Dear design office,

We lease bench instruments to protein laboratories for a few months at a time. They come back splashed and knocked, used by people with an hour's training, and go out again the next week. We want 100 a year of a workstation that takes protein digests from tubes, cleans each one through its own packed pipette tip and spots it with matrix on a steel MALDI target, unattended.

A run is 96 samples overnight; moving and rinsing may add one minute to each. Tubes stand in 6.3 mm holes at the 9 mm microplate pitch (ANSI/SLAS 4). Tips are 31 mm long, hang in 4.5 mm holes with 9 mm showing, and take up to 15 N to seat. The target drops into a 35 x 58 mm pocket. We need to draw up to 80 microlitres, meter in steps of 0.05, and place spots within 0.5 mm.

The liquids are water, acetonitrile and 0.1% TFA, and whatever carries them must bear them. If the 60 mL supply bottle or the 100 mL waste jar goes over, it has to stay off the electrics.

It stands on a bench 750 mm deep, mains cord included, in a bay 480 wide under a shelf 950 above the bench, and must open there. Two people carry it, so 30 kg at most. Supply is 230 V, 150 W. It works without a separate computer, from a screen used with gloves, and reads methods from 3.5 inch diskettes. People must see the run but not reach moving parts: opening it stops all motion, and an opening cover must stay where it is left. IEC 61010-1 applies.

You build instruments in small series, so we assume the usual reach: moulding, casting, presswork, machining, sheet metal, forming, printing, finishing and electronics, in house or bought in.

Regards,
Instrument leasing

**Design reasoning**

The work is light and the surroundings are bad. The only real force is the 15 N that seats a tip. Everything else is a few grams of liquid moved over open tubes of acetonitrile and acid, in a machine that people will knock and spill into. So I first separate the wet side from the drives, and then size the arm for 15 N at full reach.

**An arm through a wall**

A wall with a slot for the arm divides the machine. Deck, tips and target stand in front of it under a windowed hood; shafts, motors and boards stand behind and below. The X carriage runs behind the wall and a cantilever arm comes through the slot.

The alternative is a deck that moves in Y under a fixed arm. My deck is 161 deep and the needle needs 146 of Y travel, so the chamber would grow from about 205 to over 300. That takes the depth from about 660, cord included, to some 760, past the 750 allowed, and it shakes 96 open tubes and drags the drain about. The deck stays still.

The needle reaches x -90 to 144 and y -168 to -22 from the wall. That covers two fields of 96 tubes, the reagent row at y -158, the target and the drain. The tip rack lies across both fields, or on a second seat over the left one, which leaves all 96 holes of the right field open for a full run.

X runs on two 12 mm hardened shafts, 76 apart, with three ball bushings. At full reach 15 N stands 200 in front of the front shaft, so that shaft takes 15 x 276 / 76 = 54 N and the rear one 39 N the other way. As simple beams of 334 span they give about 0.20 and 0.14 mm, which lifts the needle by 0.20 + 200 x 0.34 / 76 = 1.1 mm. It springs back afterwards, so spotting doesn't feel it, but seating does. A spring in the probe deals with that: 5.5 N at rest, 2.2 N a mm, 4 mm of give. In mid-stroke it seats a tip with 10 N and has 2 mm left either way.

**Keeping weight off the column**

The Z column rides along the arm. A motor on it would add 220 g to roughly 0.4 kg and put a motor lead on the column. A rack through the arm is worse: the arm's underside is only 41 above the deck, and 123 of stroke would hang into the tubes. So the Z motor sits at the arm's root and turns a 4 mm square rod. An 18-tooth pulley slides along the rod in the slider and drives a belt up the column. An acetal slide runs on one 5 mm rod, with a fork on the other.

The slider is screwed to an MGN9H runner with light preload. The needle stands about 55 from the rail's middle, so 15 N makes 0.8 N m of roll, small for a guide of that size.

Heights follow from the tip. Heads in the rack end 309 above the bench and the needle guide's lower face, which is the stripper, stands at 343. That is 34 for a 31 mm tip, 1.5 clear above and below. Raising the needle past the stripper takes the tip off.

Motors are plain steppers, counted at half their holding torque when running:

- X: 0.225 N m on a 6.37 mm radius gives 35 N. Two kilograms brought to 250 mm/s in 0.1 s ask 5 N plus friction.
- Y: 0.14 N m gives 22 N, for about 3 N.
- Z: 0.14 N m on 5.73 mm gives 24 N, against 15 N and some 5 N of friction. The needle pushes 30 off the rod, which puts 15 x 30 / 38 = 12 N on each end of the slide.

A long visit takes about 1 s across and 1 s each way in Z. Twelve visits make 36 s, and rinsing adds some 8 s.

**A syringe that can't burst**

A 100 microlitre glass syringe has 60 mm of stroke. A 2 mm lead screw at 200 steps a turn gives 6,000 steps, or 0.017 microlitres each. The same screw can push 120 N at full speed, which on a bore of 1.67 mm² is 72 MPa in a glass that bears 7. So the plunger isn't bolted to its carriage. It ends in a steel button on a ring magnet that lets go at 9 N, or 5.4 MPa. The carriage picks it up again on its next way down, and the button finds the barrel's axis by itself.

A three-port valve joins the syringe to the bottle or the needle. Liquids are carried in glass, stainless steel, PTFE, PCTFE, PEEK, polypropylene and HDPE. The rinse nozzle holds 53 microlitres, so one stroke nearly renews it twice, and the overflow falls down a funnel into the jar.

For spills, a formed HDPE tray covers the chamber floor and holds about half a litre. A gutter hangs under the reagents and a tray under the pump. Foam gaskets close the seams round the bezel and the screen.

**Making a hundred**

At this volume I avoid hard tooling. Case panels are laser-cut and bent, in 2 mm aluminium or in steel. Most arm and deck parts are milled; the arm and column start as sawn aluminium sections. The console is one ABS shell, vacuum-formed into a single tool. A formed wall varies in thickness, so it is routed back where it meets the pan and stands on four washers. The hood is ABS sheet, cut and formed hot, cemented to milled cheeks. The belt clamps are printed in nylon, because their ribs must match a 2 mm tooth pitch and they need no mould.

I buy motors, belts, guides, bearings, syringe, valve, hinges, supply, computer, a 5.7 inch touch screen and the diskette drive.

**Leads, and putting it together**

The arm's leads go over in an arch between two lined clamps. The Z switch's lead and the needle's tube are set in coils above the column. Mains wires to the front switch run clipped along the pan and enter a closed cover through a gland.

Two reed switches in series at the hood's foot, one on each side with a magnet of its own, drop a relay on each driver board, which cuts all motors while the computer stays on. A single reed that sticks closed would leave the needle driving under an open hood. So the arm's board also reads each of the two, and after switching on and after every opening it keeps the motors off until it has seen both open and close. Two one-way hinges of 5 N m hold a hood that asks 7.5 at most.

The X drive is built on its shelf and slides in from behind on four pins, with the arm passing the slot. The column is built on its slider at the bench and enters the arm from the front. Peelable shims under the deck level it to the arm. For service the arm cover slides off forwards past the column, and a slotted cap turns Z by hand.

**Check against the email**

- 96 samples and tips, and the target's pocket: met, with 96 tube holes of 6.3 at 9 mm pitch, 96 tip holes of 4.5 and a pocket of 35 x 58.
- One minute of moving and rinsing: about 45 s by calculation; to be tested.
- 80 microlitres, steps of 0.05: met, 100 and 0.017.
- Spots within 0.5 mm: a full X or Y step is 0.2 mm, but there are no encoders; to be tested.
- 15 N: met in force, with 1.1 mm of lift from the shafts at full reach. Above about 14 N the probe's spring is on its stop and the push is solid. That must change: to give 15 N in mid-stroke the spring needs 15 / 4.5 = 3.3 N a mm.
- Liquids: met in what carries them. The painted ABS and the acrylic window don't bear acetonitrile, so splashes there must be wiped off at once. This stays open: either they get a material or coating that bears it, or the buyer agrees to the wiping, which he has still to be asked.
- Spills: met by volume; splashing to be tested.
- Bay: met, 424 wide over the hood's screws, about 660 deep with the cord, 833 high with the hood open. The open hood reaches some 170 out in front of the console, so about 80 past the bench's edge; whether there is room for that has still to be asked.
- Mass: met, some 25 to 26 kg.
- Power: met. The loads take 24 x 2.6 + 5 x 3.2 = 78 W from a 150 W supply, and the mains stays under 150 W if that supply is more than 53% efficient.
- Screen and diskettes: met; use with gloves to be tested.
- Knocks between leases, and users with an hour's training: not shown. Knock tests and trials with new users are needed.
- Stopping when opened, and a cover that stays: met by design. If one reed sticks closed, the other still cuts the motors, and the board then keeps them off. That is to be tested with each reed held closed in turn. There is no separate stop button.
- Seeing but not reaching: met by design. The window shows the run. Behind the hood's brow a gap 18 mm high would remain over the top cover's lip; a finger fits through that, and the column's top passes some 70 below the lip. So an ABS strip cemented behind the brow's edge comes down to 650 above the bench. The lip's top lies at 646, which leaves 4 mm, too narrow for a finger; that is to be tested.
- IEC 61010-1: to be tested.

Two more trade-offs are mine. Z has no brake, and relies on friction and the motor's detent to hold some 60 g when power is cut. That asks 0.6 x 5.73 = 3.4 N mm, to be compared with the detent torque before release. And the column passes the window by about 1.6 mm and the pump frame's screw heads by 1.8, so the rubber buffers at the ends of Y have to be right. They are met 0.5 past those ends and may give only about 1.1 mm in front and 1.3 behind; their squeeze must be worked out first, and harder ones fitted if it is more. Running into them at full speed must still show that the column stops short of both.

design.py (build123d, millimetres) builds the pieces and their assembly, and ends with product, the parts list, where each made piece names the folder of its shop programs. Its other words: bodies: what moves as one, the first standing still; joins: how the copies of a body hold; joints: a tree, each at 0 in the pose drawn; stops: copies that meet at the end of a range; couples: gears, screws, belts and cables; springs: their two ends; cables: drawn only; order: each copy with the way it comes from, and how far; show: about six seconds of the product at work; yearly: how many are made in a year; spec: the ratings, loads, sizes and flows of such a product; drives: what moves each axis; tools: tool points with their payload. Part 1 of 5:

FILE: design.py
"""Bench-top MALDI spotter: a three-axis needle arm and a syringe pump over a fixed deck, under a windowed hood.

x runs to the right, y to the back from the face of the slotted wall, z up from the bench.
"""
from functools import cache
from math import cos, pi, radians, sin, tan

from build123d import *


UP, DOWN, RIGHT, LEFT, BACK, FRONT = (0, 0, 1), (0, 0, -1), (1, 0, 0), (-1, 0, 0), (0, 1, 0), (0, -1, 0)
SIDES = (-1, 1)
PITCH = {2: 0.4, 2.5: 0.45, 3: 0.5, 4: 0.7, 5: 0.8}
CLEAR = {2: 2.4, 2.5: 2.9, 3: 3.4, 4: 4.5}
CLINCH = {3: (4.2, 6.3, 1.5), 4: (5.4, 7.9, 2)}  # shank, body, body height
LEAD_IN, TIGHT, BOND = 0.3, 0.02, 0.03  # chamfer, interference of dowels, play for retaining compound

# Case
SHEET, BEND, RIM = 2, 2, 22
CASE_W, CASE_D, CASE_H, FOOT_H = 400, 274, 660, 8
INNER = CASE_W / 2 - SHEET
PANEL_TOP, FLANGE_Z = 655, (40, 652)
PAN_T, BACK_T, PAN_Y, PAN_RIM = 1.5, 1.5, (-285, 270), 28
PAN_TOP, BACK_Y = FOOT_H + PAN_T, CASE_D - BACK_T
SEAM_Y, SEAM_Z = (13, CASE_D - 13), (70, 330, 570)
RIM_Z, CASE_RIM_Y, CONSOLE_RIM_Y = 25, (70, 200), (-250, -40)
FEET = [(s * 165, y) for s in SIDES for y in (-225, 235)]
WALL_FOOT = [(s * 100, 14) for s in SIDES]
MAINS_EARTH, BACK_EARTH, PAN_EARTHS = (-160, 560), (-165, 500), [(-172, 215), (-160, 90)]
SIDE_EARTH, WALL_EARTH, COVER_EARTH = (240, 48), (-140, 52), (-165, 646.5)
LUG_T, LUG_BARREL = 0.8, (4, 7, 14)  # barrel: diameter, from, to
ARM_SLOT = (-157, 140, 316, 350)
CABLE_WINDOW, CABLE_WINDOW_R = (-70, 130, 36, 76), 10
GROMMET_D, LEAD_HOLE, MAINS_HOLE, WALL_LEAD_CLIP = 10, (-84, 625), (-178, 28), (-50, 618.5)
COVER_FRONT, COVER_SCREW = -80, (189, 66)
COVER_STEP, COVER_LIP = 16, 38  # the lip that lies under the hood
COVER_BACK = [(s * 100, 647) for s in SIDES]
FLOOR_X, FLOOR_Y, FLOOR_LIP, FLOOR_SCREWS = 193, -157, 12, [(s * 100, 116) for s in SIDES]  # 3 clear of the console's formed wall
SPILL_X, SPILL_Y, SPILL_H, SPILL_T, SPILL_DRAFT = FLOOR_X, (-161, -2), 14, 2, 10  # the tray on the chamber floor
SPILL_RIM, SPILL_TONGUE, SPILL_STEP_Y, SPILL_R = 9, 116, -116, 12  # its front corners stay high, over the hood switches and round the posts
BUMP_D, BUMP_H, SPILL_POST_HOLE = 14, 5, 12.5  # three bumps stand round the jar, and three round the bottle
FAN_AT, FAN_SIZE, FAN_HOLES, INLET_AT, INLET_HOLES = (-90, 150), (80, 25), 71.5, (-120, 560), 40
VENT_AT, VENT_L, VENT_W, VENT_PITCH = (60, 480), 50, 4, 9

# Console
CONSOLE_W, CONSOLE_FRONT, CONSOLE_BACK, CONSOLE_R, CONSOLE_WALL, TRIM_R, DRAFT = 405, -295, -158, 10, 4, 2.5, 1
SLOPE_ANGLE, SLOPE_Y, SLOPE_Z = 20, -284, 90
PAN_ROOM, PAN_SEAT_H, PAN_SEAT_R, PAN_SEAT_Y = 1, 36, 6, PAN_Y[0] - 2  # the formed wall varies, so it is routed back along the pan's rim, and stands on four washers
SLOPE = Plane(origin=(0, SLOPE_Y, SLOPE_Z), x_dir=RIGHT, z_dir=(0, -sin(radians(SLOPE_ANGLE)), cos(radians(SLOPE_ANGLE))))
CENTRE_W, SEAM, SEAM_BALL, SEAM_DEPTH, PANEL_X, PANEL_T = 215, 0.6, 2, 0.4, 192, CONSOLE_WALL
FRONT_PANEL_L, PANEL_END, PANEL_CURL = 51, 118, (25, 40)  # curl: radius, angle
TROUGH = (47, 88)  # the finger slots
PANEL_FRAME_W, PANEL_FRAME_S, PANEL_FRAME_T, PANEL_FRAME_CHAMFER = 390, (-3, 129), 9, 6
BEZEL_L, BEZEL_T, BEZEL_BOSS = 122, 4, 6
GASKET_T, GASKET_GAP, BEZEL_RIB, SCREEN_LAP, GLASS_GAP = 1, 0.7, 3, 4, 0.2  # foam as cut and as squeezed, under the bezel's rib and on the glass
SCREEN_W, SCREEN_H, SCREEN_S, SCREEN_WINDOW = 121, 92, 63, 82
SCREEN_HOLES = [(s * 73, SCREEN_S + t * 44) for s in SIDES for t in SIDES]
BEZEL_HOLES = [(s * 95, v) for s in SIDES for v in (20, 104)]
RECESS, BRIDGE_Z, SWITCH_PANEL_T = (-88, 98, 70), 28, 5  # x, x, top; lower edge of the middle section
SWITCH_PANEL = Pos(0, CONSOLE_FRONT + CONSOLE_WALL, FOOT_H) * Rot(90 - DRAFT, 0, 0) * Pos(0, -FOOT_H, 0)
ROCKER_AT, ROCKER_HOLE, KNOB_AT, DISH_D = (-68, 54), (19.2, 12.9), (-31, 54), 20
DRIVE_X, DRIVE_W, DRIVE_H, DRIVE_L, DRIVE_LIFT = 43, 101.6, 25.4, 144, 30  # 3.5 inch drive bay
DRIVE_HOLES = [(DRIVE_X + s * 47, y) for s in SIDES for y in (-262, -192)]
BUMPER_AT, BUMPER_H, REED_AT, REED_HOLES, REED_LEAD_Y = (188, 126), 3, (-160, -148), 16, -128
MAGNET, MAGNET_AT = (12, 5), (REED_AT[0] + 10, 10)  # its pole faces one end of the reed

# Hood
HOOD_W, HOOD_T, HOOD_R, CHEEK_T, CHEEK_RIM, LEDGE = 416, 4, 12, 5, 13, 7
FACE_R, FACE_Y, FACE_Z, FACE_ARC = 800, -210, 395, (-11, 15.8)  # the front's radius, foremost point and angles
BROW_FLAT, BROW_R, BROW_END, BROW_GAP, CHEEK_END = 14, 58, -110, 4, 28  # gap: over the top cover's lip, too narrow for a finger
WINDOW_W, WINDOW_ARC, GLASS_T, GLASS_ARC = 368, (-9.6, FACE_ARC[1]), 3, (-10.5, 16.5)
BAND_H, BAND_LIFT, BAND_ROUND, BAND_REACH = 72, 2, 3, 200
HANDLE_ROWS = [(-109, 31, 10), (-55, 39, 16), (0, 42, 18), (55, 39, 16), (109, 31, 10)]  # x, top, reach
HANDLE_FOOT, HANDLE_SCREW = 20, (55, 29)
BADGE, BADGE_DEPTH = (-184, -86, 86, 106), 1  # recess in the sill: x, and height up the sill
PIVOT_Y, PIVOT_Z, PIVOT_LOBE, PIVOT_EARS, PIVOT_PCD, PIVOT_PLATE, HOOD_OPEN = 42, 610, 27, 25, 20, 2, 80
PIVOT_TORQUE, PIVOT_SLEEVE_D = 5, 7  # N m each, for a hood that asks 7.5 at most
STOP_D, STOP_CORE, STOP_REACH = 16, 10, 43  # the cheek's rear edge comes down on the stop
STOP_AT = tuple(Vector(CHEEK_END - PIVOT_Y + STOP_D / 2, STOP_REACH).rotate(Axis.Z, -HOOD_OPEN) + Vector(PIVOT_Y, PIVOT_Z))[:2]

# Motors and belts
MOTOR_W, MOTOR_HOLES, MOTOR_PILOT, MOTOR_SHAFT, MOTOR_SHORT, MOTOR_LONG = 42.3, 31, 22, 20, 34, 48  # NEMA 17
BELT_PITCH, BELT_BACK, BELT_TOOTH, PITCH_LINE, GROOVE_D = 2, 0.63, 0.75, 0.254, 1.2  # GT2
TEETH, BELT_W, Z_TEETH, Z_BELT_W = 20, 6, 18, 4
PULLEY_R, Z_PULLEY_R = (n * BELT_PITCH / (2 * pi) - PITCH_LINE for n in (TEETH, Z_TEETH))
IDLER_L, Z_IDLER_L, TENSION = 9.5, 6.8, 3
SWITCH_W, SWITCH_L, SWITCH_T, SWITCH_GAP, SWITCH_HOLES, SWITCH_REACH = 13.4, 16, 5, 6, 8, 13
FLAG_W, FLAG_L, FLAG_T = 7, 42, 1
LEAD_CLIP, SADDLE_PITCH = (2, 6.5, 1), 28  # P-clip: bore, reach from its screw, strap; screws of the harness clamps

# X axis
X_RANGE, Y_RANGE, Z_RANGE = (-8, 226), (-126, 20), (-109, 14)
SHELF_Z, SHELF_T, SHELF_Y, SHELF_EAR, SHELF_SCREWS = 268, 3, (6, 146), 30, [(y, 250) for y in (40, 126)]
LEDGE_PINS, LEDGE_PIN_L = [(y, SHELF_Z - SHELF_EAR - CLINCH[3][0] / 2) for y in (32, 134)], 8  # the shelf stands on them
SHAFT_D, SHAFT_Y, SHAFT_Z, BUSHING_D, BUSHING_L = 12, (32, 108), 302, 21, 30  # LM12UU
END_X, END_T, END_Y, END_H, END_SCREWS = (-184, 158), 8, (16, 124), 48, (52, 88)
X_BELT_Y, X_MOTOR_X, X_IDLER_X, X_IDLER_LIFT, X_BUFFER_L = 34, 130, -166, 10, 16
X_BELT_Z = SHELF_Z + X_IDLER_LIFT + IDLER_L / 2
X_SWITCH, X_SWITCH_LIFT, KEY_HOLE, X_CLAMP = (-147, 18), 10, 6.5, (-14, 10)
HARNESS_X, HARNESS_Y, HARNESS_Z, HARNESS_SCREWS = 28, 222, 296, [(x, 254) for x in (-6, 12)]  # the fixed end of the arm's leads, at mid travel
CARRIAGE_W, CARRIAGE_Y, CARRIAGE_H, CARRIAGE_DECK, CARRIAGE_LEDGE = 66, (10, 134), 30, 8, 2
X_CLAMP_SCREWS, CHANNEL_SCREWS = [(s * 5, 14.5) for s in SIDES], [(s * 16, y) for s in SIDES for y in (14.5, 124)]
LAMP_AT, LAMP_PLATE_T, LAMP_SCREWS = (45, 17), 1.5, [(28, -7), (28, -21)]

# Arm: x from its middle, z from its underside
ARM_X, ARM_Z, ARM_W, ARM_H, ARM_FRONT = -118, 318, 52, 30, -196
ARM = Pos(ARM_X, 0, ARM_Z)
ARM_COVER_T, ARM_COVER_END, TOP_SLOT = 1, 10, (14, -171)
ARM_COVER_SCREW_Y, ARM_COVER_SCREW_Z = ((-178, -18), (-6,)), 7  # on the left, and on the right behind the guide foot's way
CHANNEL_W, CHANNEL_H, CHANNEL_T, CHANNEL_END = 50, 25, 3, 130
BLOCK_W = CHANNEL_W - 2 * CHANNEL_T - 0.4
GUIDE_X, BUFFER_Z, ROD_Z, ROD_CAP_D, DRIVER_SLOT = 14.5, 17, 20.5, 10, (1, 0.8)
ROD_W, ROD_PLAY, ROD_END_D, ROD_BEARING = 4, 0.05, 4, (9, 4)  # bearing 684
END_BLOCK_T, ROOT_Y, ROOT_T, ROOT_H, ROD_BLOCK_Y, ROD_BLOCK_T = 9, 19, 10, 42, 99, 8
END_BLOCK_Y, ROD_SEAT = ARM_FRONT + END_BLOCK_T, (ROD_BEARING[0] + BOND, ROD_BEARING[1])
BLOCK_SCREWS = [(s * GUIDE_X, y) for y in (ARM_FRONT + 5, ROOT_Y + 5, ROD_BLOCK_Y + 4) for s in SIDES]
Y_MOTOR_Y, Y_IDLER_Y, Y_SWITCH_Z = 70, -178, 25
Y_RAIL_X, Y_RAIL_Y, Y_RAIL_Z, Y_RAIL_LEDGE = -22.2, (-172.5, 17.5), 16, 11  # MGN9, on a seat milled in the channel's left wall
Y_BUFFER_D, Y_BUFFER_L, Y_BUFFER_STUD, REAR_BUFFER = 10, (13, 10), 6, (16, 23.5)  # front and rear
Y_BELT_Z = CHANNEL_T + IDLER_L / 2
FOOT_SLOT = (8, -181, -9)
MOTOR_PLATE_T, MOTOR_PLATE_SCREWS, MOTOR_PLATE_DOWELS = 4, [(s * 14, -22) for s in SIDES], [(s * 17, -13) for s in SIDES]
COUPLING_Y, COUPLING_D, COUPLING_L, COUPLING_HUB, COUPLING_KEY = 108, 16, 18, 6.5, (4, 2)  # key: width, height
ARM_HARNESS = (42, 34)  # x, z of the clamp on the motor plate

# Slider and column: y from the column's middle
COLUMN_Y, COLUMN_W, COLUMN_D, COLUMN_T = -41, 25, 30, 2
COLUMN = ARM * Pos(0, COLUMN_Y, 0)
COLUMN_Z, COLUMN_SLOT, COLUMN_SCREW = (32.5, 248), (8, 57, 226), (-6.5, 36.5)
COLUMN_SEAT_T, COLUMN_SIDE_SCREW, COLUMN_PLAY = 1.5, (-1.5, 47), 0.15
SLIDER_RIGHT, SLIDER_Y, SLIDER_Z, TUNNEL = 21, (-6.5, 29.5), (3.6, 28.4), (-9.2, 9.5, 13)  # tunnel: left, right, top
Y_RUNNER_Y, KEY_WAY = 17, 6  # the runner's front screws are reached through the belt's slot, between the pulley's bearings
PULLEY_BEARING, Z_BELT_Y, BELT_SLOT = (8, 12, 3.5), 9, 5
POST_W, POST_NOSE, POST_TOP, POST_SCREW, POST_DOWELS = 13, -2.5, 41, (0, 1.6), [(s * 4.1, 4) for s in SIDES]
COLUMN_FOOT_TOP, DOWEL_D, DOWEL_L = 52, 2.5, 8
YOKE_SCREWS, Y_CLAMP_L = [(s * 8.6, 16.5) for s in SIDES], 26
FOOT_SCREW_Y, FOOT_RISER_W, FOOT_KEY = (-3.5, 2), 6.8, 0.8
Z_ROD_D, Z_ROD_X, Z_ROD_Y, Z_ROD_Z, Z_BUFFER_L = 5, 6, -7.5, (42, 243), 4
IDLER_BLOCK_Z, Z_IDLER_Z, Z_LOCK_Z, CAP_T, CAP_PLUG = (223, 244.5), 230.5, 241, 3, 1.7
CAP_TOP, CAP_EYE, CAP_LEAD_CLIP = COLUMN_Z[1] + CAP_T, (11, 17), (-7, 1)  # eye: bore, outside
PROBE_X, PROBE_Y, FOOT_W = 36, -1, 12
FOOT_Z = (-3.8, 25, 32)
GUIDE_HEAD, GUIDE_FUNNEL = (8, 1.5), 3.2

# Z slide and probe: z from the holder's underside
HOLDER_Z = 144
HOLDER = COLUMN * Pos(0, 0, HOLDER_Z)
HOLDER_D, BARREL_W, BARREL_H, BRIDGE_H, HOLDER_H, THUMB_Z = 16, 13, 28, 36, 59, 8
HOLDER_X, HOLDER_SCREW_Z, TONGUE_W, FLAG_X, Z_FLAG_SCREWS = (10, 13, 21), (42, 55), 7, 17.5, (32, 48)
SLIDE_Y, SLIDE_Z, Z_CLAMP_L, Z_CLAMP_SCREWS = (-12.6, 6.6), (22, 60), 30, (27, 48)
NEEDLE_D, NEEDLE_BORE, NEEDLE_TIP, NEEDLE_Z = 1.5, 0.5, (0.9, 10), (-132, 52)
SLEEVE_D, SLEEVE_L, SLEEVE_SEAT, COLLAR_H, SPRING_L, PROBE_GIVE = 8, 38, 7.5, 3, 16, 4
SLEEVE_GROOVE, SLEEVE_MOUTH, UNION_L, UNION_SEAT = (6.5, 3.2), 2.4, 22, 8
SPRING_WIRE, SPRING_D, SPRING_COILS, SPRING_FREE = 0.6, 4, 13, 18.5  # 2.2 N a mm: 5.5 N at rest, 10 N seats a tip in mid-stroke, 14.4 N at the stop
NEEDLE_FIT, COLLAR_D, COLLAR_STEM = NEEDLE_D + 0.05, 3.8, 2.6

# Deck: z from its top
DECK_Z, DECK_W, DECK_Y, DECK_H, DECK_T, DECK_RIM, EAR_T = 277, 258, (-179, -18), 20, 9, 6, 3.5
SHIM_T = 1  # under each ear, peeled until the deck lies level to the arm
WELL_PITCH, TUBE_D, TUBE_FIELDS = 9, 6.3, [(-26, -136), (51, -136)]  # ANSI/SLAS 4 microplate pitch
REAGENT_Y, VIAL_D, VIAL_X, SMALL_D, SMALL_X, SMALL_PITCH = -158, 17, (-21, 1, 23), 11, 41, 14.2
NEST_STRIPS, NEST_LOBES = [(44, 55.5, -150, -21), (109.5, 122, -151, -21)], [(38, 55.5, -150, -139), (109.5, 124, -151, -139)]
FINGER_SLOT = (83, -145, 28, 6)
NEST_PINS = [(41.5, -145.5), (47, -145.5), (118, -146), (117, -27), (-29, -144)]
RINSE_SLOT, FUNNEL_X = (-87, -59, 8), -73
RINSE_SEAT, WELL_D, WELL_SPIGOT, WELL_RING, WELL_GROOVE = (32, 6), 45, 5.3, (29, 1.5), (29.6, 1.4, 3.4)
FUNNEL_BORE, FUNNEL_Z, FUNNEL_SLOPE, FUNNEL_END, SPOUT = 25, -9, 31, -22, (6, 12, -72)  # spout: bore, outside, end
RINSE_BORE, RINSE_TOP, RINSE_FOOT, RINSE_D, RINSE_GRIP, RINSE_OFFSET = (2.2, 14), 3, -19, 4.5, 0.1, 7.5
RINSE_X = (FUNNEL_X - RINSE_OFFSET, FUNNEL_X + RINSE_OFFSET)  # where the needle empties, and where it is rinsed
RINSE_Y = COLUMN_Y + PROBE_Y
DECK_REAR_RIM, WELL_FLAT = 4, (0.15, 12)  # the funnel's flat along that rim: play, height
RAIL_X, RAIL_W, RAIL_H, RAIL_Y, EAR_Y, RAIL_SCREW_Y = 132, 10, 25, (-184, -4), (-173, -93), (-44, -22)
BRACKET_X, BRACKET_L, BRACKET_Z, BRACKET_SCREW_Z, BRACKET_TOP_Y = RAIL_X + RAIL_W, 54, (251, 287), (257, 270), -10
BRACKET_LUG, BRACKET_LUG_R = (4, 6), 2.2  # at the wall: depth, height
POST_AF, POST_L, POST_Y = 10, 118, -145
GUTTER_X, GUTTER_Y, GUTTER_H, GUTTER_WALL = 124, (-173, -143), 13, 2  # under the reagents
GUTTER_SCREW_Y, GUTTER_EAR, WASHER_T = -162, 7, 0.8
FLOOR_Z = PAN_TOP + POST_L + SHEET
RAIL_Z = FLOOR_Z + POST_L
RACK, RACK_H, RACK_CORNER, RACK_FIRST, TIP_D = (-32, 90, -96, -20), 23, 7, (-20, -91), 4.5
RACK_PEGS, RACK_REBATE = [(82.5, -86.5), (82.5, -32.5)], (4.5, 8.5)
RACK_LENGTHWISE = Pos(-57, -108, 0) * Rot(0, 0, 90)  # its second seat ends at x = 39, and leaves the right field to a PCR plate of up to 85.48 x 127.76, ANSI/SLAS 1
TIP_L, TIP_HEAD, TIP_BED, TIP_SPARE = 31, 9, 5, 1.5  # a tip; what stands over the rack, and under the needle's point; room as it is carried
TARGET, TARGET_H, TARGET_DOWELS, TARGET_NOTCHES = (-124, -33, -174, -73), 8, [(-110, -90), (-110, -160)], [(-120, -173), (-37, -173)]
TARGET_POCKET, TARGET_TAB, TARGET_RELIEF = (-80, -45, -148, -90), (9, 14), (42, 6)
CLIP_X, CLIP_Y, CLIP_W, CLIP_T, CLIP_SCREWS = (-110, -36), -59, 18, 0.8, [(-105, -59), (-98, -59)]
BOTTLE_AT, JAR_AT, BOTTLE_D, JAR_D = (151, -86), (FUNNEL_X, RINSE_Y), 38, 50

# Pump
FRAME, FRAME_OPENING, FRAME_R = (-25, 161, 413, 646), (-15, 151, 426, 633), 15
FRAME_SCREWS = [(x, z) for x in (-18.5, 154.5) for z in (419.5, 639.5)]
PUMP_SPACER, PUMP_PLATE_T, PUMP_PLATE_Z = 30, 4, (396, 648)
PUMP_Y = SHEET + PUMP_SPACER
PUMP_BACK = PUMP_Y + PUMP_PLATE_T
FASCIA, FASCIA_T, FASCIA_PANELS, PUMP_LAMP = (-3, 147, 411, 632), 6, [(3, 62), (69, 141)], (65.5, 415.5)
FASCIA_SCREWS = [(28, 570), (105, 432), (105, 610)]
SYRINGE_X, SYRINGE_Y, PLUNGER_SLOT, STROKE = 28, 12, (11, 433, 511), 60
PLUNGER_D, PLUNGER_HUB, PLUNGER_STUD, BUTTON = 1.44, (4.5, 1.5), 5, (10, 8)
RING_MAGNET, MAGNET_GAP = (3, 8, 2), 0.1  # holds the button up against the carriage with 9 N
PUMP_SCREW_Y, PUMP_BLOCK_T, PUMP_BLOCK_Z, PUMP_BLOCK_SCREW, PUMP_BUFFER = 62, 8, (400, 522), 10, (43, 8, 13)  # buffer: y, diameter, height
PUMP_RAIL_X, PUMP_RAIL_Z, TRACK, TRACK_PITCH, TRACK_END = 49, (411, 521), (9, 6.5), 20, 5  # MGN9
RUNNER_W, RUNNER_L, RUNNER_Y, RUNNER_HOLES = 20, 39.9, (2, 10), (15, 16)  # MGN9H
PUMP_CARRIAGE_Z, PUMP_CARRIAGE_T, PUMP_NOSE_T, PUMP_FLAG, PUMP_SWITCH_Z = 482, 26, 12, (-30, 41), (424, 520)
PUMP_CARRIAGE_TOP, NUT_PCD, NUT_BODY, NUT_FLANGE = PUMP_CARRIAGE_Z + PUMP_CARRIAGE_T, 20, (13, 22), (26, 3.5)
VALVE_Z, VALVE_D, VALVE_L, VALVE_SCREW, VALVE_STEM_L, VALVE_LEAD = 608, 38, 26, 10.5, 11.4, (54, 584)
DRIP_X, DRIP_Z, DRIP_WALL, DRIP_END = (-24, 160), (384, 408), 2.5, 10  # the tray under the pump
DRIP_SCREWS = [(x, DRIP_Z[1] - 6) for x in (DRIP_X[0] + DRIP_END / 2, DRIP_X[1] - DRIP_END / 2)]
TUBE_CLIP, CLEAR_CLIP = (168, 436), (156, 463)
COIL_CLIP = (12, 639.5)  # holds the fixed end of the needle's tube
TUBE_COIL, LEAD_COIL = (28, 5), (17, 8)  # diameter and turns, of the needle's tube and of the Z switch's lead

# Electrics
BOARD_L, BOARD_W, BOARD_T, BOARD_INSET, STANDOFF = 140, 90, 1.6, 4.5, 12
BOARD_HOLES = [(s * (BOARD_L / 2 - BOARD_INSET), t * (BOARD_W / 2 - BOARD_INSET)) for s in SIDES for t in SIDES]
BOARD_MOTOR_X, BOARD_SWITCH_X, BOARD_PLUG_Y = (-10, 20, 50), (0, 22, 44), 38
BOARD_POWER, BOARD_LINK, BOARD_HOOD, BOARD_SERIAL, BOARD_LAMP = (-54, 38), (-44, 38), (-33, 38), (-45, -38), (-22, -38)
ARM_BOARD = Pos(-30, 85, FOOT_H + STANDOFF)
PUMP_BOARD = Plane(origin=(114, PUMP_Y + STANDOFF, 505), x_dir=UP, z_dir=BACK).location
COMPUTER_AT, COMPUTER_HOLES = (-30, -80), [(s * 69, t * 47) for s in SIDES for t in SIDES]
CLIP_Z, CLIP_LIFT, SIDE_LANE, MAINS_CLIP, PAN_CLIP_Y = (140, 380), 4.2, 198, (110, 68), (-150, -70)
SWITCH_COVER, SWITCH_COVER_WALL, GLAND_D = (30, 21, 38), 2.5, 12
SUPPLY_AT, SUPPLY_HOLES = (-45, 200), [(s * 60, t * 40) for s in SIDES for t in SIDES]


def spot(x, y, z, way):
    """A place on a face that looks along way."""
    return Plane(origin=(x, y, z), z_dir=way).location


def rect(x0, x1, y0, y1, r=0, mode=Mode.ADD):
    with Locations(((x0 + x1) / 2, (y0 + y1) / 2)):
        if r:
            RectangleRounded(abs(x1 - x0), abs(y1 - y0), r, mode=mode)
        else:
            Rectangle(abs(x1 - x0), abs(y1 - y0), mode=mode)


def rounds(points, d, mode=Mode.SUBTRACT):
    with Locations(*points):
        Circle(d / 2, mode=mode)


def slot(x, y0, y1, w, mode=Mode.SUBTRACT):
    with Locations((x, (y0 + y1) / 2)):
        SlotOverall(y1 - y0, w, rotation=90, mode=mode)


def block(x0, x1, y0, y1, z0, z1, mode=Mode.ADD):
    with Locations(((x0 + x1) / 2, (y0 + y1) / 2, (z0 + z1) / 2)):
        Box(abs(x1 - x0), abs(y1 - y0), abs(z1 - z0), mode=mode)


def barrel(d, z0, z1, mode=Mode.ADD):
    with Locations((0, 0, (z0 + z1) / 2)):
        Cylinder(d / 2, abs(z1 - z0), mode=mode)


def lathe(*outline, mode=Mode.ADD):
    """Revolves an outline of (diameter, z) about Z, at the current places."""
    section = Face(Wire.make_polygon([(d / 2, 0, z) for d, z in outline]))
    add(Solid.revolve(section, 360, Axis.Z), mode=mode)


def holes(places, d, depth):
    with Locations(*places):
        barrel(d, -depth, 0, Mode.SUBTRACT)


def seats(places, d, depth, lead=LEAD_IN):
    """Holes with a chamfered mouth."""
    with Locations(*places):
        lathe((0, 0), (d + 2 * lead, 0), (d, -lead), (d, -depth), (0, -depth), mode=Mode.SUBTRACT)


def sunk(places, d, depth):
    """Holes for ISO 10642 screws."""
    seats(places, CLEAR[d], depth, (2.24 * d - CLEAR[d]) / 2)


def tapped(places, d, depth):
    """Blind threads; the tap drill goes three pitches deeper."""
    core, deep = d - PITCH[d], depth + 3 * PITCH[d]
    with Locations(*places):
        lathe((0, 0), (d, 0), (d, -depth), (core, -depth), (core, -deep), (0, -deep - 0.3 * core), mode=Mode.SUBTRACT)


def flange(start, end, out, up, height, t=SHEET, r=BEND):
    """A square bend and its leg on the edge of a web; start to end is the outer corner."""
    plane, run = Plane(origin=start, x_dir=out, z_dir=Vector(out).cross(Vector(up))), Vector(end) - Vector(start)
    with BuildSketch(plane) as section:
        with Locations((-r - t, r + t)):
            Circle(r + t)
            Circle(r, mode=Mode.SUBTRACT)
        rect(-r - t, 0, 0, r + t, mode=Mode.INTERSECT)
        rect(-t, 0, r + t, height)
    extrude(section.sketch, run.length, dir=run.normalized())


def across(y):
    """Sketch plane (x, z) at that y; it extrudes to the front."""
    return Plane.XZ.offset(-y)


def square(pitch, x=0, y=0):
    return [(x + s * pitch / 2, y + t * pitch / 2) for s in SIDES for t in SIDES]


def flat(place, axes="XY"):
    """The two coordinates of a place that a sketch needs."""
    return tuple(round(getattr(place.position, a), 3) for a in axes)


def switch_holes(place):
    """An optical switch's screws, on the face that it lies on."""
    return [place * Pos(s * SWITCH_HOLES / 2, SWITCH_REACH, 0) for s in SIDES]


X_SWITCH_AT = Plane(origin=(*X_SWITCH, SHELF_Z + X_SWITCH_LIFT), x_dir=BACK, z_dir=UP).location
Y_SWITCH_AT = Plane(origin=(0, ROOT_Y, Y_SWITCH_Z), x_dir=RIGHT, z_dir=FRONT).location
Z_SWITCH_AT = Plane(origin=(FLAG_X + 2, PROBE_Y + (HOLDER_D + FLAG_T) / 2, CAP_TOP), x_dir=BACK, z_dir=UP).location
CARRY_Z = DECK_Z + RACK_H + TIP_HEAD + TIP_SPARE + TIP_BED  # the needle's point as it carries a tip, whose top is TIP_SPARE under the guide
Z_FLAG_TOP = CAP_TOP + SWITCH_T / 2 + ARM_Z + NEEDLE_Z[0] - CARRY_Z  # it breaks the beam from there upward, so Z homes with a tip on
Z_RODS = [(s * Z_ROD_X, Z_ROD_Y) for s in SIDES]
COUPLING_SET = spot(COUPLING_D / 2, 0, COUPLING_HUB / 2, RIGHT)
X_CLAMP_KEYS = [(ARM_X + x, y) for x, y in X_CLAMP_SCREWS]
RACK_SEATS = RACK_PEGS + [flat(RACK_LENGTHWISE * Pos(*p)) for p in RACK_PEGS]
PUMP_RAIL_L, Y_RAIL_L = PUMP_RAIL_Z[1] - PUMP_RAIL_Z[0], round(Y_RAIL_Y[1] - Y_RAIL_Y[0])
PUMP_RAIL_HOLES = [(PUMP_RAIL_X, PUMP_RAIL_Z[0] + s) for s in range(TRACK_END, PUMP_RAIL_L, TRACK_PITCH)]
Y_RAIL_HOLES = [spot(-CHANNEL_W / 2, Y_RAIL_Y[0] + s, Y_RAIL_Z, LEFT) for s in range(TRACK_END, Y_RAIL_L - TRACK_PITCH, TRACK_PITCH)]  # those before the wall
RUNNER_SCREWS = [(s * RUNNER_HOLES[0] / 2, t * RUNNER_HOLES[1] / 2) for s in SIDES for t in SIDES]
Y_RUNNER_SCREWS = [spot(TUNNEL[0], Y_RUNNER_Y + v, Y_RAIL_Z + u, RIGHT) for u, v in RUNNER_SCREWS]
SADDLE_HOLES = [(s * SADDLE_PITCH / 2, 0) for s in SIDES]
PUMP_SWITCH_AT = [Plane(origin=(SYRINGE_X + PUMP_FLAG[0] - FLAG_T / 2, PUMP_BACK, z), x_dir=way, z_dir=BACK).location for z, way in zip(PUMP_SWITCH_Z, (RIGHT, LEFT))]
PAN_STANDOFFS = [flat(ARM_BOARD * Pos(*p)) for p in BOARD_HOLES] + [(COMPUTER_AT[0] + x, COMPUTER_AT[1] + y) for x, y in COMPUTER_HOLES]
PUMP_STANDOFFS = [flat(PUMP_BOARD * Pos(*p), "XZ") for p in BOARD_HOLES]
SUPPLY_SCREWS = [(SUPPLY_AT[0] + x, SUPPLY_AT[1] + y) for x, y in SUPPLY_HOLES]
POSTS = [(s * RAIL_X, POST_Y) for s in SIDES]
GUTTER_SCREWS = [(s * RAIL_X, GUTTER_SCREW_Y) for s in SIDES]
REEDS = [REED_AT, (-REED_AT[0], REED_AT[1])]
REED_SCREWS = [(x + s * REED_HOLES / 2, y) for x, y in REEDS for s in SIDES]
END_PLATE_SCREWS = [(x + END_T / 2, y) for x in END_X for y in END_SCREWS]
PIVOT_HOLES = [(PIVOT_PCD / 2 * cos(radians(a)), PIVOT_PCD / 2 * sin(radians(a))) for a in (90, 210, 330)]
VALVE_HOLES = [(s * VALVE_SCREW, s * VALVE_SCREW) for s in SIDES]
PUMP_BLOCK_HOLES = [(SYRINGE_X + s * PUMP_BLOCK_SCREW, z + PUMP_BLOCK_T / 2) for z in PUMP_BLOCK_Z for s in SIDES]


# ---------------------------------------------------------------- case

def make_base_pan():
    with BuildPart() as pan:
        with BuildSketch(Plane.XY.offset(FOOT_H)):
            rect(-INNER + 2 * PAN_T, INNER - 2 * PAN_T, PAN_Y[0] + 2 * PAN_T, PAN_Y[1])
            rounds(FEET, CLINCH[4][0])
            rounds(WALL_FOOT + POSTS, CLEAR[4])
            rounds(DRIVE_HOLES + SUPPLY_SCREWS, CLEAR[3])
            rounds(PAN_STANDOFFS, CLINCH[3][0])
            rounds(PAN_EARTHS, 4)
        extrude(amount=PAN_T)
        for s in SIDES:
            flange((s * INNER, PAN_Y[0] + 2 * PAN_T + 4, FOOT_H), (s * INNER, PAN_Y[1], FOOT_H), (s, 0, 0), UP, PAN_RIM, PAN_T, PAN_T)
        flange((10 - INNER, PAN_Y[0], FOOT_H), (INNER - 10, PAN_Y[0], FOOT_H), FRONT, UP, PAN_RIM, PAN_T, PAN_T)
        holes([spot(s * INNER, y, RIM_Z, (s, 0, 0)) for s in SIDES for y in CONSOLE_RIM_Y + CASE_RIM_Y], CLINCH[4][0], PAN_T)
    return pan.part


def seam_flanges(y, up, nut_y, t=SHEET):
    """The two upright flanges that the side walls are screwed to."""
    for s in SIDES:
        flange((s * INNER, y, FLANGE_Z[0]), (s * INNER, y, FLANGE_Z[1]), (s, 0, 0), up, RIM, t, t)
    holes([spot(s * INNER, nut_y, z, (s, 0, 0)) for s in SIDES for z in SEAM_Z], CLINCH[4][0], t)


def make_slotted_wall():
    web = INNER - SHEET - BEND
    with BuildPart() as wall:
        with BuildSketch(across(SHEET)):
            rect(-web, web, PAN_TOP + SHEET + BEND, PANEL_TOP)
            rect(*ARM_SLOT, 1, Mode.SUBTRACT)
            rect(*FRAME_OPENING, FRAME_R, Mode.SUBTRACT)
            rect(*CABLE_WINDOW, CABLE_WINDOW_R, Mode.SUBTRACT)
            rounds([WALL_EARTH], 4)
            rounds([LEAD_HOLE, MAINS_HOLE], GROMMET_D)
            rounds([WALL_LEAD_CLIP], CLINCH[3][0])
            rounds(FRAME_SCREWS + FLOOR_SCREWS + [(s * BRACKET_X, z) for s in SIDES for z in BRACKET_SCREW_Z], CLEAR[4])
        extrude(amount=SHEET)
        seam_flanges(0, BACK, SEAM_Y[0])
        flange((-web + 10, 0, PAN_TOP), (web - 10, 0, PAN_TOP), DOWN, BACK, RIM + 2)
        holes([spot(x, y, PAN_TOP, DOWN) for x, y in WALL_FOOT], CLINCH[4][0], SHEET)
    return wall.part


def side_wall(s):
    top = CASE_H - SHEET
    with BuildPart() as wall:
        with BuildSketch(Plane.YZ.offset(s * (INNER + SHEET / 2))):
            rect(0, CASE_D, FOOT_H, top - SHEET - BEND)
            rounds([(y, z) for y in SEAM_Y for z in SEAM_Z] + [(y, RIM_Z) for y in CASE_RIM_Y] + SHELF_SCREWS, CLEAR[4])
            rounds([(PIVOT_Y, PIVOT_Z + t * PIVOT_EARS) for t in SIDES], CLEAR[4])
            rounds([(PIVOT_Y, PIVOT_Z)], 32)
            rounds([STOP_AT], CLINCH[4][0])
            rounds([SIDE_EARTH], 4)
            rounds(LEDGE_PINS, CLINCH[3][0])
        extrude(amount=SHEET / 2, both=True)
        flange((s * CASE_W / 2, 0, top), (s * CASE_W / 2, CASE_D - BEND - 1, top), UP, (-s, 0, 0), RIM)
        holes([spot(s * COVER_SCREW[0], COVER_SCREW[1], top, UP)], CLINCH[4][0], SHEET)
    return wall.part


def make_left_wall():
    return side_wall(-1)


def make_right_wall():
    return side_wall(1)


def make_back_panel():
    web = INNER - 2 * BACK_T
    with BuildPart() as panel:
        with BuildSketch(across(CASE_D)):
            rect(-web, web, FOOT_H, PANEL_TOP)
            rounds(COVER_BACK, CLINCH[4][0])
            rounds([MAINS_EARTH, BACK_EARTH], 4)
            rect(COVER_EARTH[0] - 8, COVER_EARTH[0] + 24, COVER_EARTH[1] - 7, PANEL_TOP + 5, 3, Mode.SUBTRACT)  # passes the cover's earth stud
            rounds(square(FAN_HOLES, *FAN_AT), CLEAR[4])
            with Locations(FAN_AT):  # finger guard
                for k in range(-4, 5):
                    with Locations((0, 8 * k)):
                        SlotOverall(2 * round((37 ** 2 - (8 * k) ** 2) ** 0.5), VENT_W + 1, mode=Mode.SUBTRACT)
            with Locations(VENT_AT), GridLocations(VENT_L + 10, VENT_PITCH, 3, 8):
                SlotOverall(VENT_L, VENT_W, mode=Mode.SUBTRACT)
            with Locations(INLET_AT):
                RectangleRounded(29, 33, 2, mode=Mode.SUBTRACT)
                rounds([(s * INLET_HOLES / 2, 0) for s in SIDES], CLINCH[3][0])
        extrude(amount=BACK_T)
        seam_flanges(CASE_D, FRONT, SEAM_Y[1], BACK_T)
    return panel.part


def make_top_cover():
    half, back = CASE_W / 2, CASE_D + SHEET
    with BuildPart() as cover:
        with BuildSketch(Plane.XY.offset(CASE_H - SHEET)):
            rect(-half, half, COVER_FRONT + SHEET + BEND, back - SHEET - BEND)
            rounds([(s * COVER_SCREW[0], COVER_SCREW[1]) for s in SIDES], CLEAR[4])
        extrude(amount=SHEET)
        flange((-half, COVER_FRONT, CASE_H), (half, COVER_FRONT, CASE_H), FRONT, DOWN, COVER_STEP - SHEET - BEND)
        flange((-half, COVER_FRONT + SHEET, CASE_H - COVER_STEP), (half, COVER_FRONT + SHEET, CASE_H - COVER_STEP), DOWN, FRONT, COVER_LIP)
        flange((-half, back, CASE_H), (half, back, CASE_H), BACK, DOWN, RIM)
        holes([spot(x, back, z, BACK) for x, z in COVER_BACK], CLEAR[4], SHEET)
        holes([spot(COVER_EARTH[0], back, COVER_EARTH[1], BACK)], 4, SHEET)
    return cover.part


def make_chamber_floor():
    half = FLOOR_X
    with BuildPart() as floor:
        with BuildSketch(Plane.XY.offset(FLOOR_Z - SHEET)):
            rect(-half, half, FLOOR_Y + SHEET + BEND, -SHEET - BEND)
            rounds(POSTS, 5)
            rounds(REED_SCREWS, CLINCH[3][0])
            rounds([(x, REED_LEAD_Y) for x, _ in REEDS], GROMMET_D)
        extrude(amount=SHEET)
        flange((-half, FLOOR_Y, FLOOR_Z), (half, FLOOR_Y, FLOOR_Z), FRONT, DOWN, FLOOR_LIP)
        flange((-half, 0, FLOOR_Z), (half, 0, FLOOR_Z), BACK, DOWN, RIM)
        holes([spot(x, 0, z, BACK) for x, z in FLOOR_SCREWS], CLINCH[4][0], SHEET)
    return floor.part


BUMPS = [tuple(Vector(at) + Vector(d / 2 + 1 + BUMP_D / 2, 0).rotate(Axis.Z, first + 120 * k))[:2] for at, d, first in ((JAR_AT, JAR_D, 30), (BOTTLE_AT, BOTTLE_D, 90)) for k in range(3)]


def spill_bed(wall=0, margin=0):
    """The forming tool under the tray, or that with a wall laid over it."""
    half, front, back, deep = SPILL_X - SPILL_RIM, SPILL_Y[0] + SPILL_RIM, SPILL_Y[1] - SPILL_RIM, SPILL_H - SPILL_T
    floor, inward = FLOOR_Z + wall, (SPILL_T - wall) * tan(radians(45 - SPILL_DRAFT / 2))
    with BuildPart() as bed:
        block(-SPILL_X - margin, SPILL_X + margin, SPILL_Y[0] - margin, SPILL_Y[1] + margin, FLOOR_Z - SPILL_H, floor + deep)
        with BuildSketch(Plane.XY.offset(floor + deep)):
            rect(-half, half, SPILL_STEP_Y, back)
            rect(-SPILL_TONGUE, SPILL_TONGUE, front, back)
            fillet(vertices(), SPILL_R)
            offset(amount=inward)
        extrude(amount=-deep, taper=SPILL_DRAFT, mode=Mode.SUBTRACT)
        rim, bottom = (next(f for f in bed.faces().filter_by(Plane.XY) if abs(f.center().Z - z) < 0.01) for z in (floor + deep, floor))
        fillet(rim.inner_wires()[0].edges(), SPILL_T + wall)
        fillet(bottom.edges(), 2 * SPILL_T + 0.5 - wall)
        with BuildSketch(Plane.XZ, mode=Mode.PRIVATE) as bump:
            r = BUMP_D / 2 - inward
            Polygon((0, 0), (r, 0), (r - BUMP_H * tan(radians(SPILL_DRAFT)), BUMP_H), (0, BUMP_H), align=None)
            fillet([v for v in vertices() if v.X > 1 and v.Y > 1], SPILL_T + wall)
        with Locations(*[Pos(x, y, floor) for x, y in BUMPS]):
            add(revolve(Plane.XZ * bump.sketch_local, Axis.Z, mode=Mode.PRIVATE))
    return bed.part


def make_spill_tray():
    """Covers the chamber floor and laps the console's rim; it holds three times what jar and bottle do."""
    with BuildPart() as spill:
        add(spill_bed(SPILL_T))
        add(spill_bed(margin=1), mode=Mode.SUBTRACT)
        holes([spot(x, y, FLOOR_Z + SPILL_H, UP) for x, y in POSTS], SPILL_POST_HOLE, SPILL_T)
    return spill.part


# ---------------------------------------------------------------- console

def slope_z(y, lift=0):
    return SLOPE_Z + (y - SLOPE_Y) * tan(radians(SLOPE_ANGLE)) + lift / cos(radians(SLOPE_ANGLE))


def wedge(inset, back):
    """The console's body, or the room that far inside it."""
    with BuildPart() as body:
        with BuildSketch(Plane.XY.offset(FOOT_H)):
            rect(inset - CONSOLE_W / 2, CONSOLE_W / 2 - inset, CONSOLE_FRONT + inset, back)
        extrude(amount=ARM_Z, taper=DRAFT)
        split(bisect_by=SLOPE.offset(-inset), keep=Keep.BOTTOM)
        fillet([e for e in body.edges() if e.center().Z > FOOT_H + 1 and e.center().Y < back - 10], CONSOLE_R - inset)
    return body.part


SEAT_DEPTH = BEZEL_T + BEZEL_BOSS
BEZEL_SCREWS = [SLOPE.location * spot(x, s, -CONSOLE_WALL - PANEL_FRAME_T, DOWN) for x, s in BEZEL_HOLES]
CONSOLE_SCREWS = [spot(s * (CONSOLE_W / 2 - (RIM_Z - FOOT_H) * tan(radians(DRAFT))), y, RIM_Z, (s, 0, 0)) for s in SIDES for y in CONSOLE_RIM_Y]


def seam_line(s):  # the seams of the three sections are scored in one shell
    """The middle of the ball that scores one."""
    lift = SEAM_BALL / 2 - SEAM_DEPTH
    corner = CONSOLE_FRONT - lift + (slope_z(CONSOLE_FRONT, lift) - FOOT_H) * tan(radians(DRAFT))
    with BuildLine(Plane.YZ.offset(s * (CENTRE_W + SEAM) / 2), mode=Mode.PRIVATE) as seam:
        FilletPolyline((CONSOLE_FRONT - lift, FOOT_H), *[(y, slope_z(y, lift)) for y in (corner, CONSOLE_BACK + 5)], radius=CONSOLE_R + lift)
    return seam.wire()


def slope_cuts():
    """What is routed out of the slope, in plan: the opening for bezel and panels, and the chamber between the fins."""
    panels, bezel = ((SLOPE.location * Pos(0, s, -CONSOLE_WALL)).position.Y + SEAM / 2 for s in (PANEL_END, BEZEL_L))
    ends = [(CONSOLE_W / 2 - CONSOLE_WALL - (slope_z(y, -CONSOLE_R) - FOOT_H) * tan(radians(DRAFT)), y) for y in (CONSOLE_BACK, 2 * CONSOLE_R)]
    with BuildSketch() as cuts:
        rect(-PANEL_X, PANEL_X, SLOPE_Y, panels, TRIM_R)
        rect(-CENTRE_W / 2, CENTRE_W / 2, SLOPE_Y, bezel, TRIM_R)
        Polygon(*ends, *[(-x, y) for x, y in ends[::-1]], align=None)
        fillet([v for v in vertices() if v.Y > CONSOLE_BACK - 1], TRIM_R)
    return cuts.sketch


def front_cut():
    """What is routed out of the front, in (x, z)."""
    half, (left, right, top) = CENTRE_W / 2 + 2, RECESS
    with BuildSketch() as cut:
        Polygon((-half, 0), (half, 0), (half, BRIDGE_Z), (right, BRIDGE_Z), (right, top), (left, top), (left, BRIDGE_Z), (-half, BRIDGE_Z), align=None)
        fillet([v for v in vertices() if v.Y > 0], TRIM_R)
    return cut.sketch


def pan_seat():
    """What a ball cutter clears inside the console's foot."""
    with BuildPart() as seat:
        block(-INNER - PAN_ROOM, INNER + PAN_ROOM, PAN_SEAT_Y, 2 * PAN_SEAT_R, 0, FOOT_H + PAN_SEAT_H)
        fillet([e for e in seat.edges() if e.center().Z > 0 and e.center().Y < 0], PAN_SEAT_R)
    return seat.part


def make_console():
    with BuildPart() as console:
        add(wedge(0, CONSOLE_R))
        add(wedge(CONSOLE_WALL, 2 * CONSOLE_R), mode=Mode.SUBTRACT)
        for seam in map(seam_line, SIDES):
            with BuildSketch(Plane(origin=seam @ 0, z_dir=seam % 0)):
                Circle(SEAM_BALL / 2)
            sweep(path=seam, mode=Mode.SUBTRACT)
        split(bisect_by=across(-SEAM))
        add(pan_seat(), mode=Mode.SUBTRACT)
        extrude(slope_cuts(), ARM_Z, mode=Mode.SUBTRACT)
        extrude(across(PAN_Y[0]) * front_cut(), PAN_Y[0] - CONSOLE_FRONT + 1, mode=Mode.SUBTRACT)
        holes([p * Pos(0, 0, 1) for p in CONSOLE_SCREWS], CLEAR[4], CONSOLE_WALL + 2)
    return console.part

def make_panel_frame():
    """Is cemented under the console's slope; seats the bezel and the panels, and is the floor of the finger slots."""
    with BuildPart() as frame:
        with BuildSketch(Plane.XY.offset(-CONSOLE_WALL)):
            rect(-PANEL_FRAME_W / 2, PANEL_FRAME_W / 2, *PANEL_FRAME_S)
            rect(-SCREEN_WINDOW, SCREEN_WINDOW, 5, BEZEL_L - 4, 3, Mode.SUBTRACT)
            rounds(BEZEL_HOLES, CLEAR[3])
        extrude(amount=-PANEL_FRAME_T)
        chamfer([e for e in frame.edges().group_by(Axis.Z)[-1] if abs(e.center().X) > PANEL_X], PANEL_FRAME_CHAMFER)
        with BuildSketch(Plane.XY.offset(-SEAT_DEPTH)):
            rect(-CENTRE_W / 2, CENTRE_W / 2, 0, BEZEL_L + SEAM, 3)
            rect(1.5 - PANEL_X, PANEL_X - 1.5, *TROUGH, 3)
        extrude(amount=SEAT_DEPTH, mode=Mode.SUBTRACT)
    return frame.part


def make_switch_panel():
    """Lies behind the console's front; z = 0 on its face."""
    with BuildPart() as panel:
        with BuildSketch():
            rect(2 - CENTRE_W / 2, CENTRE_W / 2 - 2, BRIDGE_Z, RECESS[2] + 6, 2)
            with Locations((DRIVE_X, PAN_TOP + DRIVE_LIFT + DRIVE_H / 2)):
                RectangleRounded(DRIVE_W + 1.6, DRIVE_H + 1.6, 1.5, mode=Mode.SUBTRACT)
            with Locations(ROCKER_AT):
                Rectangle(*ROCKER_HOLE, mode=Mode.SUBTRACT)
            rounds([(ROCKER_AT[0] + s * ROCKER_HOLE[0] / 2, ROCKER_AT[1] + t * (ROCKER_HOLE[1] / 2 - 1)) for s in SIDES for t in SIDES], 2.05)  # corner reliefs
        extrude(amount=-SWITCH_PANEL_T)
        with BuildSketch(), Locations(ROCKER_AT):
            RectangleRounded(27, 21, 3)
        extrude(amount=-3, mode=Mode.SUBTRACT)
        holes([Pos(*KNOB_AT)], DISH_D, 3)
        holes([Pos(*KNOB_AT)], 7.4, SWITCH_PANEL_T)
    return panel.part


def make_switch_cover():
    """Shuts in the mains switch's tabs; its walls keep the gland's nut from turning; z = 0 on the back of the switch panel."""
    (w, h, deep), wall = SWITCH_COVER, SWITCH_COVER_WALL
    with BuildPart() as cover:
        with BuildSketch():
            RectangleRounded(w, h, 4 + wall)
        extrude(amount=-deep)
        with BuildSketch():
            RectangleRounded(w - 2 * wall, h - 2 * wall, 4)
        extrude(amount=wall - deep, mode=Mode.SUBTRACT)
        holes([spot(0, 0, -deep, DOWN)], GLAND_D + 0.5, wall)
    return cover.part


def bezel_outline(inset=0, mode=Mode.ADD):
    half = (CENTRE_W - SEAM) / 2 - inset
    rect(-half, half, SEAM + inset, BEZEL_L - inset, TRIM_R, mode)


def screen_outline(lap=0, mode=Mode.ADD):
    with Locations((0, SCREEN_S)):
        RectangleRounded(SCREEN_W + 2 * lap, SCREEN_H + 2 * lap, TRIM_R if lap else 2, mode=mode)


def make_bezel():
    with BuildPart() as bezel:
        with BuildSketch():
            bezel_outline()
        extrude(amount=GASKET_GAP - SEAT_DEPTH)
        with BuildSketch(Plane.XY.offset(-BEZEL_T)):  # leaves a rib all round
            bezel_outline(BEZEL_RIB)
        extrude(amount=-BEZEL_BOSS, mode=Mode.SUBTRACT)
        with BuildSketch(Plane.XY.offset(-BEZEL_T)):  # seat of the screen's gasket
            screen_outline(SCREEN_LAP + 0.3)
        extrude(amount=GASKET_GAP - GLASS_GAP, mode=Mode.SUBTRACT)
        with BuildSketch():
            screen_outline()
        extrude(amount=-BEZEL_T, mode=Mode.SUBTRACT)
        with BuildSketch(Plane.XY.offset(-BEZEL_T)):
            rounds(SCREEN_HOLES + BEZEL_HOLES, 8, Mode.ADD)
        extrude(amount=-BEZEL_BOSS)
        with Locations(*[spot(x, v, -SEAT_DEPTH, DOWN) for x, v in SCREEN_HOLES + BEZEL_HOLES]):
            lathe((0, 0), (2.3, 0), (2.3, -7.8), (0, -8.5), mode=Mode.SUBTRACT)
    return bezel.part


def make_bezel_gasket():
    """Shuts the seam round the bezel."""
    with BuildPart() as gasket:
        with BuildSketch():
            bezel_outline()
            bezel_outline(BEZEL_RIB, Mode.SUBTRACT)
        extrude(amount=GASKET_T)
    return gasket.part


def make_screen_gasket():
    with BuildPart() as gasket:
        with BuildSketch():
            screen_outline(SCREEN_LAP)
            screen_outline(0.5, Mode.SUBTRACT)
        extrude(amount=GASKET_T)
    return gasket.part


PANEL_W = PANEL_X - CENTRE_W / 2 - 1.5 * SEAM


def make_front_panel():
    with BuildPart() as panel:
        with BuildSketch():
            rect(-PANEL_W / 2, PANEL_W / 2, SEAM, FRONT_PANEL_L, TRIM_R)
        extrude(amount=-PANEL_T)
    return panel.part


def strip(line, t, side):
    """The section of a bent sheet: what lies within t of line, to one side."""
    with BuildSketch() as section:
        with BuildLine():
            add(line)
            offset(amount=t, side=side)
        make_face()
    return section.sketch


def make_rear_panel():
    """Its front edge curls down into the finger slot."""
    with BuildLine() as top:
        level = Line((PANEL_END - SEAM, 0), (TROUGH[1] - 12, 0))
        curl = JernArc(level @ 1, level % 1, *PANEL_CURL)
        PolarLine(curl @ 1, 1, direction=curl % 1)
    with BuildPart() as panel:
        extrude(Plane.YZ * strip(top.wire(), PANEL_T, Side.LEFT), PANEL_W / 2 - 2, both=True)
    return panel.part


# ---------------------------------------------------------------- hood

def on_face(angle, depth=0):
    """(y, z) on the hood's front arc, or depth behind it."""
    return FACE_Y + FACE_R - (FACE_R - depth) * cos(radians(angle)), FACE_Z + (FACE_R - depth) * sin(radians(angle))


LEAN = Vector(sin(radians(FACE_ARC[0])), cos(radians(FACE_ARC[0])))  # up the sill, as (y, z)
SILL_L = (on_face(FACE_ARC[0])[1] - slope_z(on_face(FACE_ARC[0])[0], BUMPER_H)) / (LEAN.Y - LEAN.X * tan(radians(SLOPE_ANGLE)))
SILL_FOOT = Vector(on_face(FACE_ARC[0])) - LEAN * SILL_L
SILL = Pos(0, SILL_FOOT.X, SILL_FOOT.Y) * Rot(-FACE_ARC[0], 0, 0)


def hood_line(end, depth=0, below=0):
    """The hood's profile from its foot over the brow to y = end."""
    with BuildLine() as line:
        start = Vector(on_face(FACE_ARC[0], depth))
        Line(start - LEAN * (SILL_L + below), start)
        front = JernArc(start, LEAN, FACE_R - depth, FACE_ARC[0] - FACE_ARC[1])
        level = PolarLine(front @ 1, BROW_FLAT, direction=front % 1)
        brow = JernArc(level @ 1, level % 1, BROW_R - depth, FACE_ARC[1] - 90)
        Line(brow @ 1, (end, (brow @ 1).Y))
    return line.wire()


def sector(arc, depth0, depth1):
    """A piece of the front arc, as a section in (y, z)."""
    with BuildSketch() as section:
        with BuildLine():
            for depth in (depth0, depth1):
                ThreePointArc(*(on_face(a, depth) for a in (arc[0], sum(arc) / 2, arc[1])))
            for a in arc:
                Line(on_face(a, depth0), on_face(a, depth1))
        make_face()
    return section.sketch


HANDLE_HOLES = [Pos(s * HANDLE_SCREW[0], 0, HANDLE_SCREW[1]) * spot(0, 0, 0, BACK) for s in SIDES]


def hood_front(keep):  # in two, cemented at the window's lower edge
    extrude(Plane.YZ * strip(hood_line(BROW_END), HOOD_T, Side.RIGHT), HOOD_W / 2 - CHEEK_RIM, both=True)
    split(bisect_by=Plane(origin=(0, *on_face(WINDOW_ARC[0])), z_dir=(0, sin(radians(WINDOW_ARC[0])), cos(radians(WINDOW_ARC[0])))), keep=keep)


def make_hood_skin():
    with BuildPart() as skin:
        hood_front(Keep.TOP)
        extrude(Plane.YZ * sector((FACE_ARC[0], WINDOW_ARC[1]), -1, HOOD_T + 1), WINDOW_W / 2, both=True, mode=Mode.SUBTRACT)
    return skin.part


def make_hood_sill():
    with BuildPart() as sill:
        hood_front(Keep.BOTTOM)
        holes([SILL * Pos(0, HOOD_T, 0) * p for p in HANDLE_HOLES], 4, HOOD_T)
        with BuildSketch(Plane(SILL * across(0).location)):
            rect(*BADGE, 2)
        extrude(amount=-BADGE_DEPTH, mode=Mode.SUBTRACT)
    return sill.part


def make_window():
    with BuildPart() as glass:
        extrude(Plane.YZ * sector(GLASS_ARC, HOOD_T, HOOD_T + GLASS_T), HOOD_W / 2 - CHEEK_RIM - 1, both=True)
    return glass.part


def make_brow_strip():
    """Is cemented behind the brow's edge, and keeps fingers out of the gap over the top cover's lip."""
    half, top = HOOD_W / 2 - CHEEK_T - 0.2, (hood_line(BROW_END) @ 1).Y
    with BuildPart() as guard:
        with BuildSketch(across(BROW_END + HOOD_T)):
            rect(-half, half, CASE_H - COVER_STEP + SHEET + BROW_GAP, top)
            fillet([v for v in vertices() if v.Y > top - 1], HOOD_R)
        extrude(amount=HOOD_T)
    return guard.part


def behind(depth):
    """All that lies more than depth inside the hood's profile, as a section in (y, z)."""
    line = hood_line(100, depth, 40)
    with BuildSketch() as section:
        with BuildLine():
            add(line)
            Polyline(line @ 1, (100, (line @ 0).Y), line @ 0)
        make_face()
    return section.sketch


@cache
def make_right_cheek():
    outer, joint = HOOD_W / 2, HOOD_W / 2 - CHEEK_RIM
    top = (hood_line(CHEEK_END) @ 1).Y
    with BuildPart() as cheek:
        extrude(Plane.YZ.offset(outer) * behind(0), CHEEK_RIM, dir=LEFT)
        rim = cheek.faces().sort_by(Axis.X)[-1].edges()
        fillet([e for e in rim if e.center().Y < 99 and e.center().Z > SILL_FOOT.Y - 30], HOOD_R)
        extrude(Plane.YZ.offset(joint) * behind(HOOD_T), LEDGE, dir=LEFT)
        # hollowed to its wall; the rim stays from the foot to the end of the brow, the ledge where no window lies
        with BuildSketch(Plane.YZ.offset(outer - CHEEK_T)):
            add(behind(HOOD_R + 1))
            rect(BROW_END, 120, PIVOT_Z, top + 10)
        extrude(amount=-outer, mode=Mode.SUBTRACT)
        extrude(Plane.YZ.offset(joint) * sector((GLASS_ARC[0] - 0.2, GLASS_ARC[1] + 0.2), 0, 20), LEDGE, dir=LEFT, mode=Mode.SUBTRACT)
        with BuildSketch(Plane.YZ) as outline:
            Polygon((-250, slope_z(-250, BUMPER_H)), (CHEEK_END, slope_z(CHEEK_END, BUMPER_H)), (CHEEK_END, top + 0.5), (-250, top + 0.5), align=None)
            fillet([v for v in outline.vertices() if v.X > 0], HOOD_R)
            rounds([(PIVOT_Y, PIVOT_Z)], 2 * PIVOT_LOBE, Mode.ADD)
            fillet([v for v in outline.vertices() if abs(v.Y - PIVOT_Z) < PIVOT_LOBE and v.X < CHEEK_END + 1], HOOD_R)
            rounds([(PIVOT_Y + y, PIVOT_Z + z) for y, z in PIVOT_HOLES], PIVOT_SLEEVE_D)
        extrude(amount=outer + 1, mode=Mode.INTERSECT)
    return cheek.part


def make_left_cheek():
    with BuildPart() as cheek:
        add(mirror(make_right_cheek(), Plane.YZ, mode=Mode.PRIVATE))
    return cheek.part


def band_line(out=0, past=0):
    """The hood's foot in plan, or a line that far outside it."""
    half = HOOD_W / 2 + out
    with BuildLine() as line:
        FilletPolyline((-half, BAND_REACH + past), (-half, -out), (half, -out), (half, BAND_REACH + past), radius=HOOD_R + out)
    return line.wire()


def make_hood_band():
    """Wraps the hood's foot; z runs up the sill."""
    half, reach = HOOD_W / 2, BAND_REACH
    rise = BAND_LIFT + (reach - HOOD_R - 1) * tan(radians(SLOPE_ANGLE + FACE_ARC[0]))
    with BuildPart() as band:
        extrude(Plane.XY.offset(BAND_LIFT) * strip(band_line(), HOOD_T, Side.RIGHT), BAND_H - BAND_LIFT, dir=UP)
        fillet(Wire(band.faces().sort_by(Axis.Z)[-1].edges()).edges().filter_by(lambda e: abs(e.center().X) > half + HOOD_T - 0.1 or e.center().Y < -HOOD_T + 0.1 or e.geom_type == GeomType.CIRCLE and e.radius > HOOD_R + 1), BAND_ROUND)
        with BuildSketch(Plane.YZ):
            Polygon((HOOD_R + 1, BAND_LIFT), (reach, BAND_LIFT), (reach, rise), align=None)
        extrude(amount=half + HOOD_T, both=True, mode=Mode.SUBTRACT)
        holes(HANDLE_HOLES, 4, HOOD_T)
    return band.part
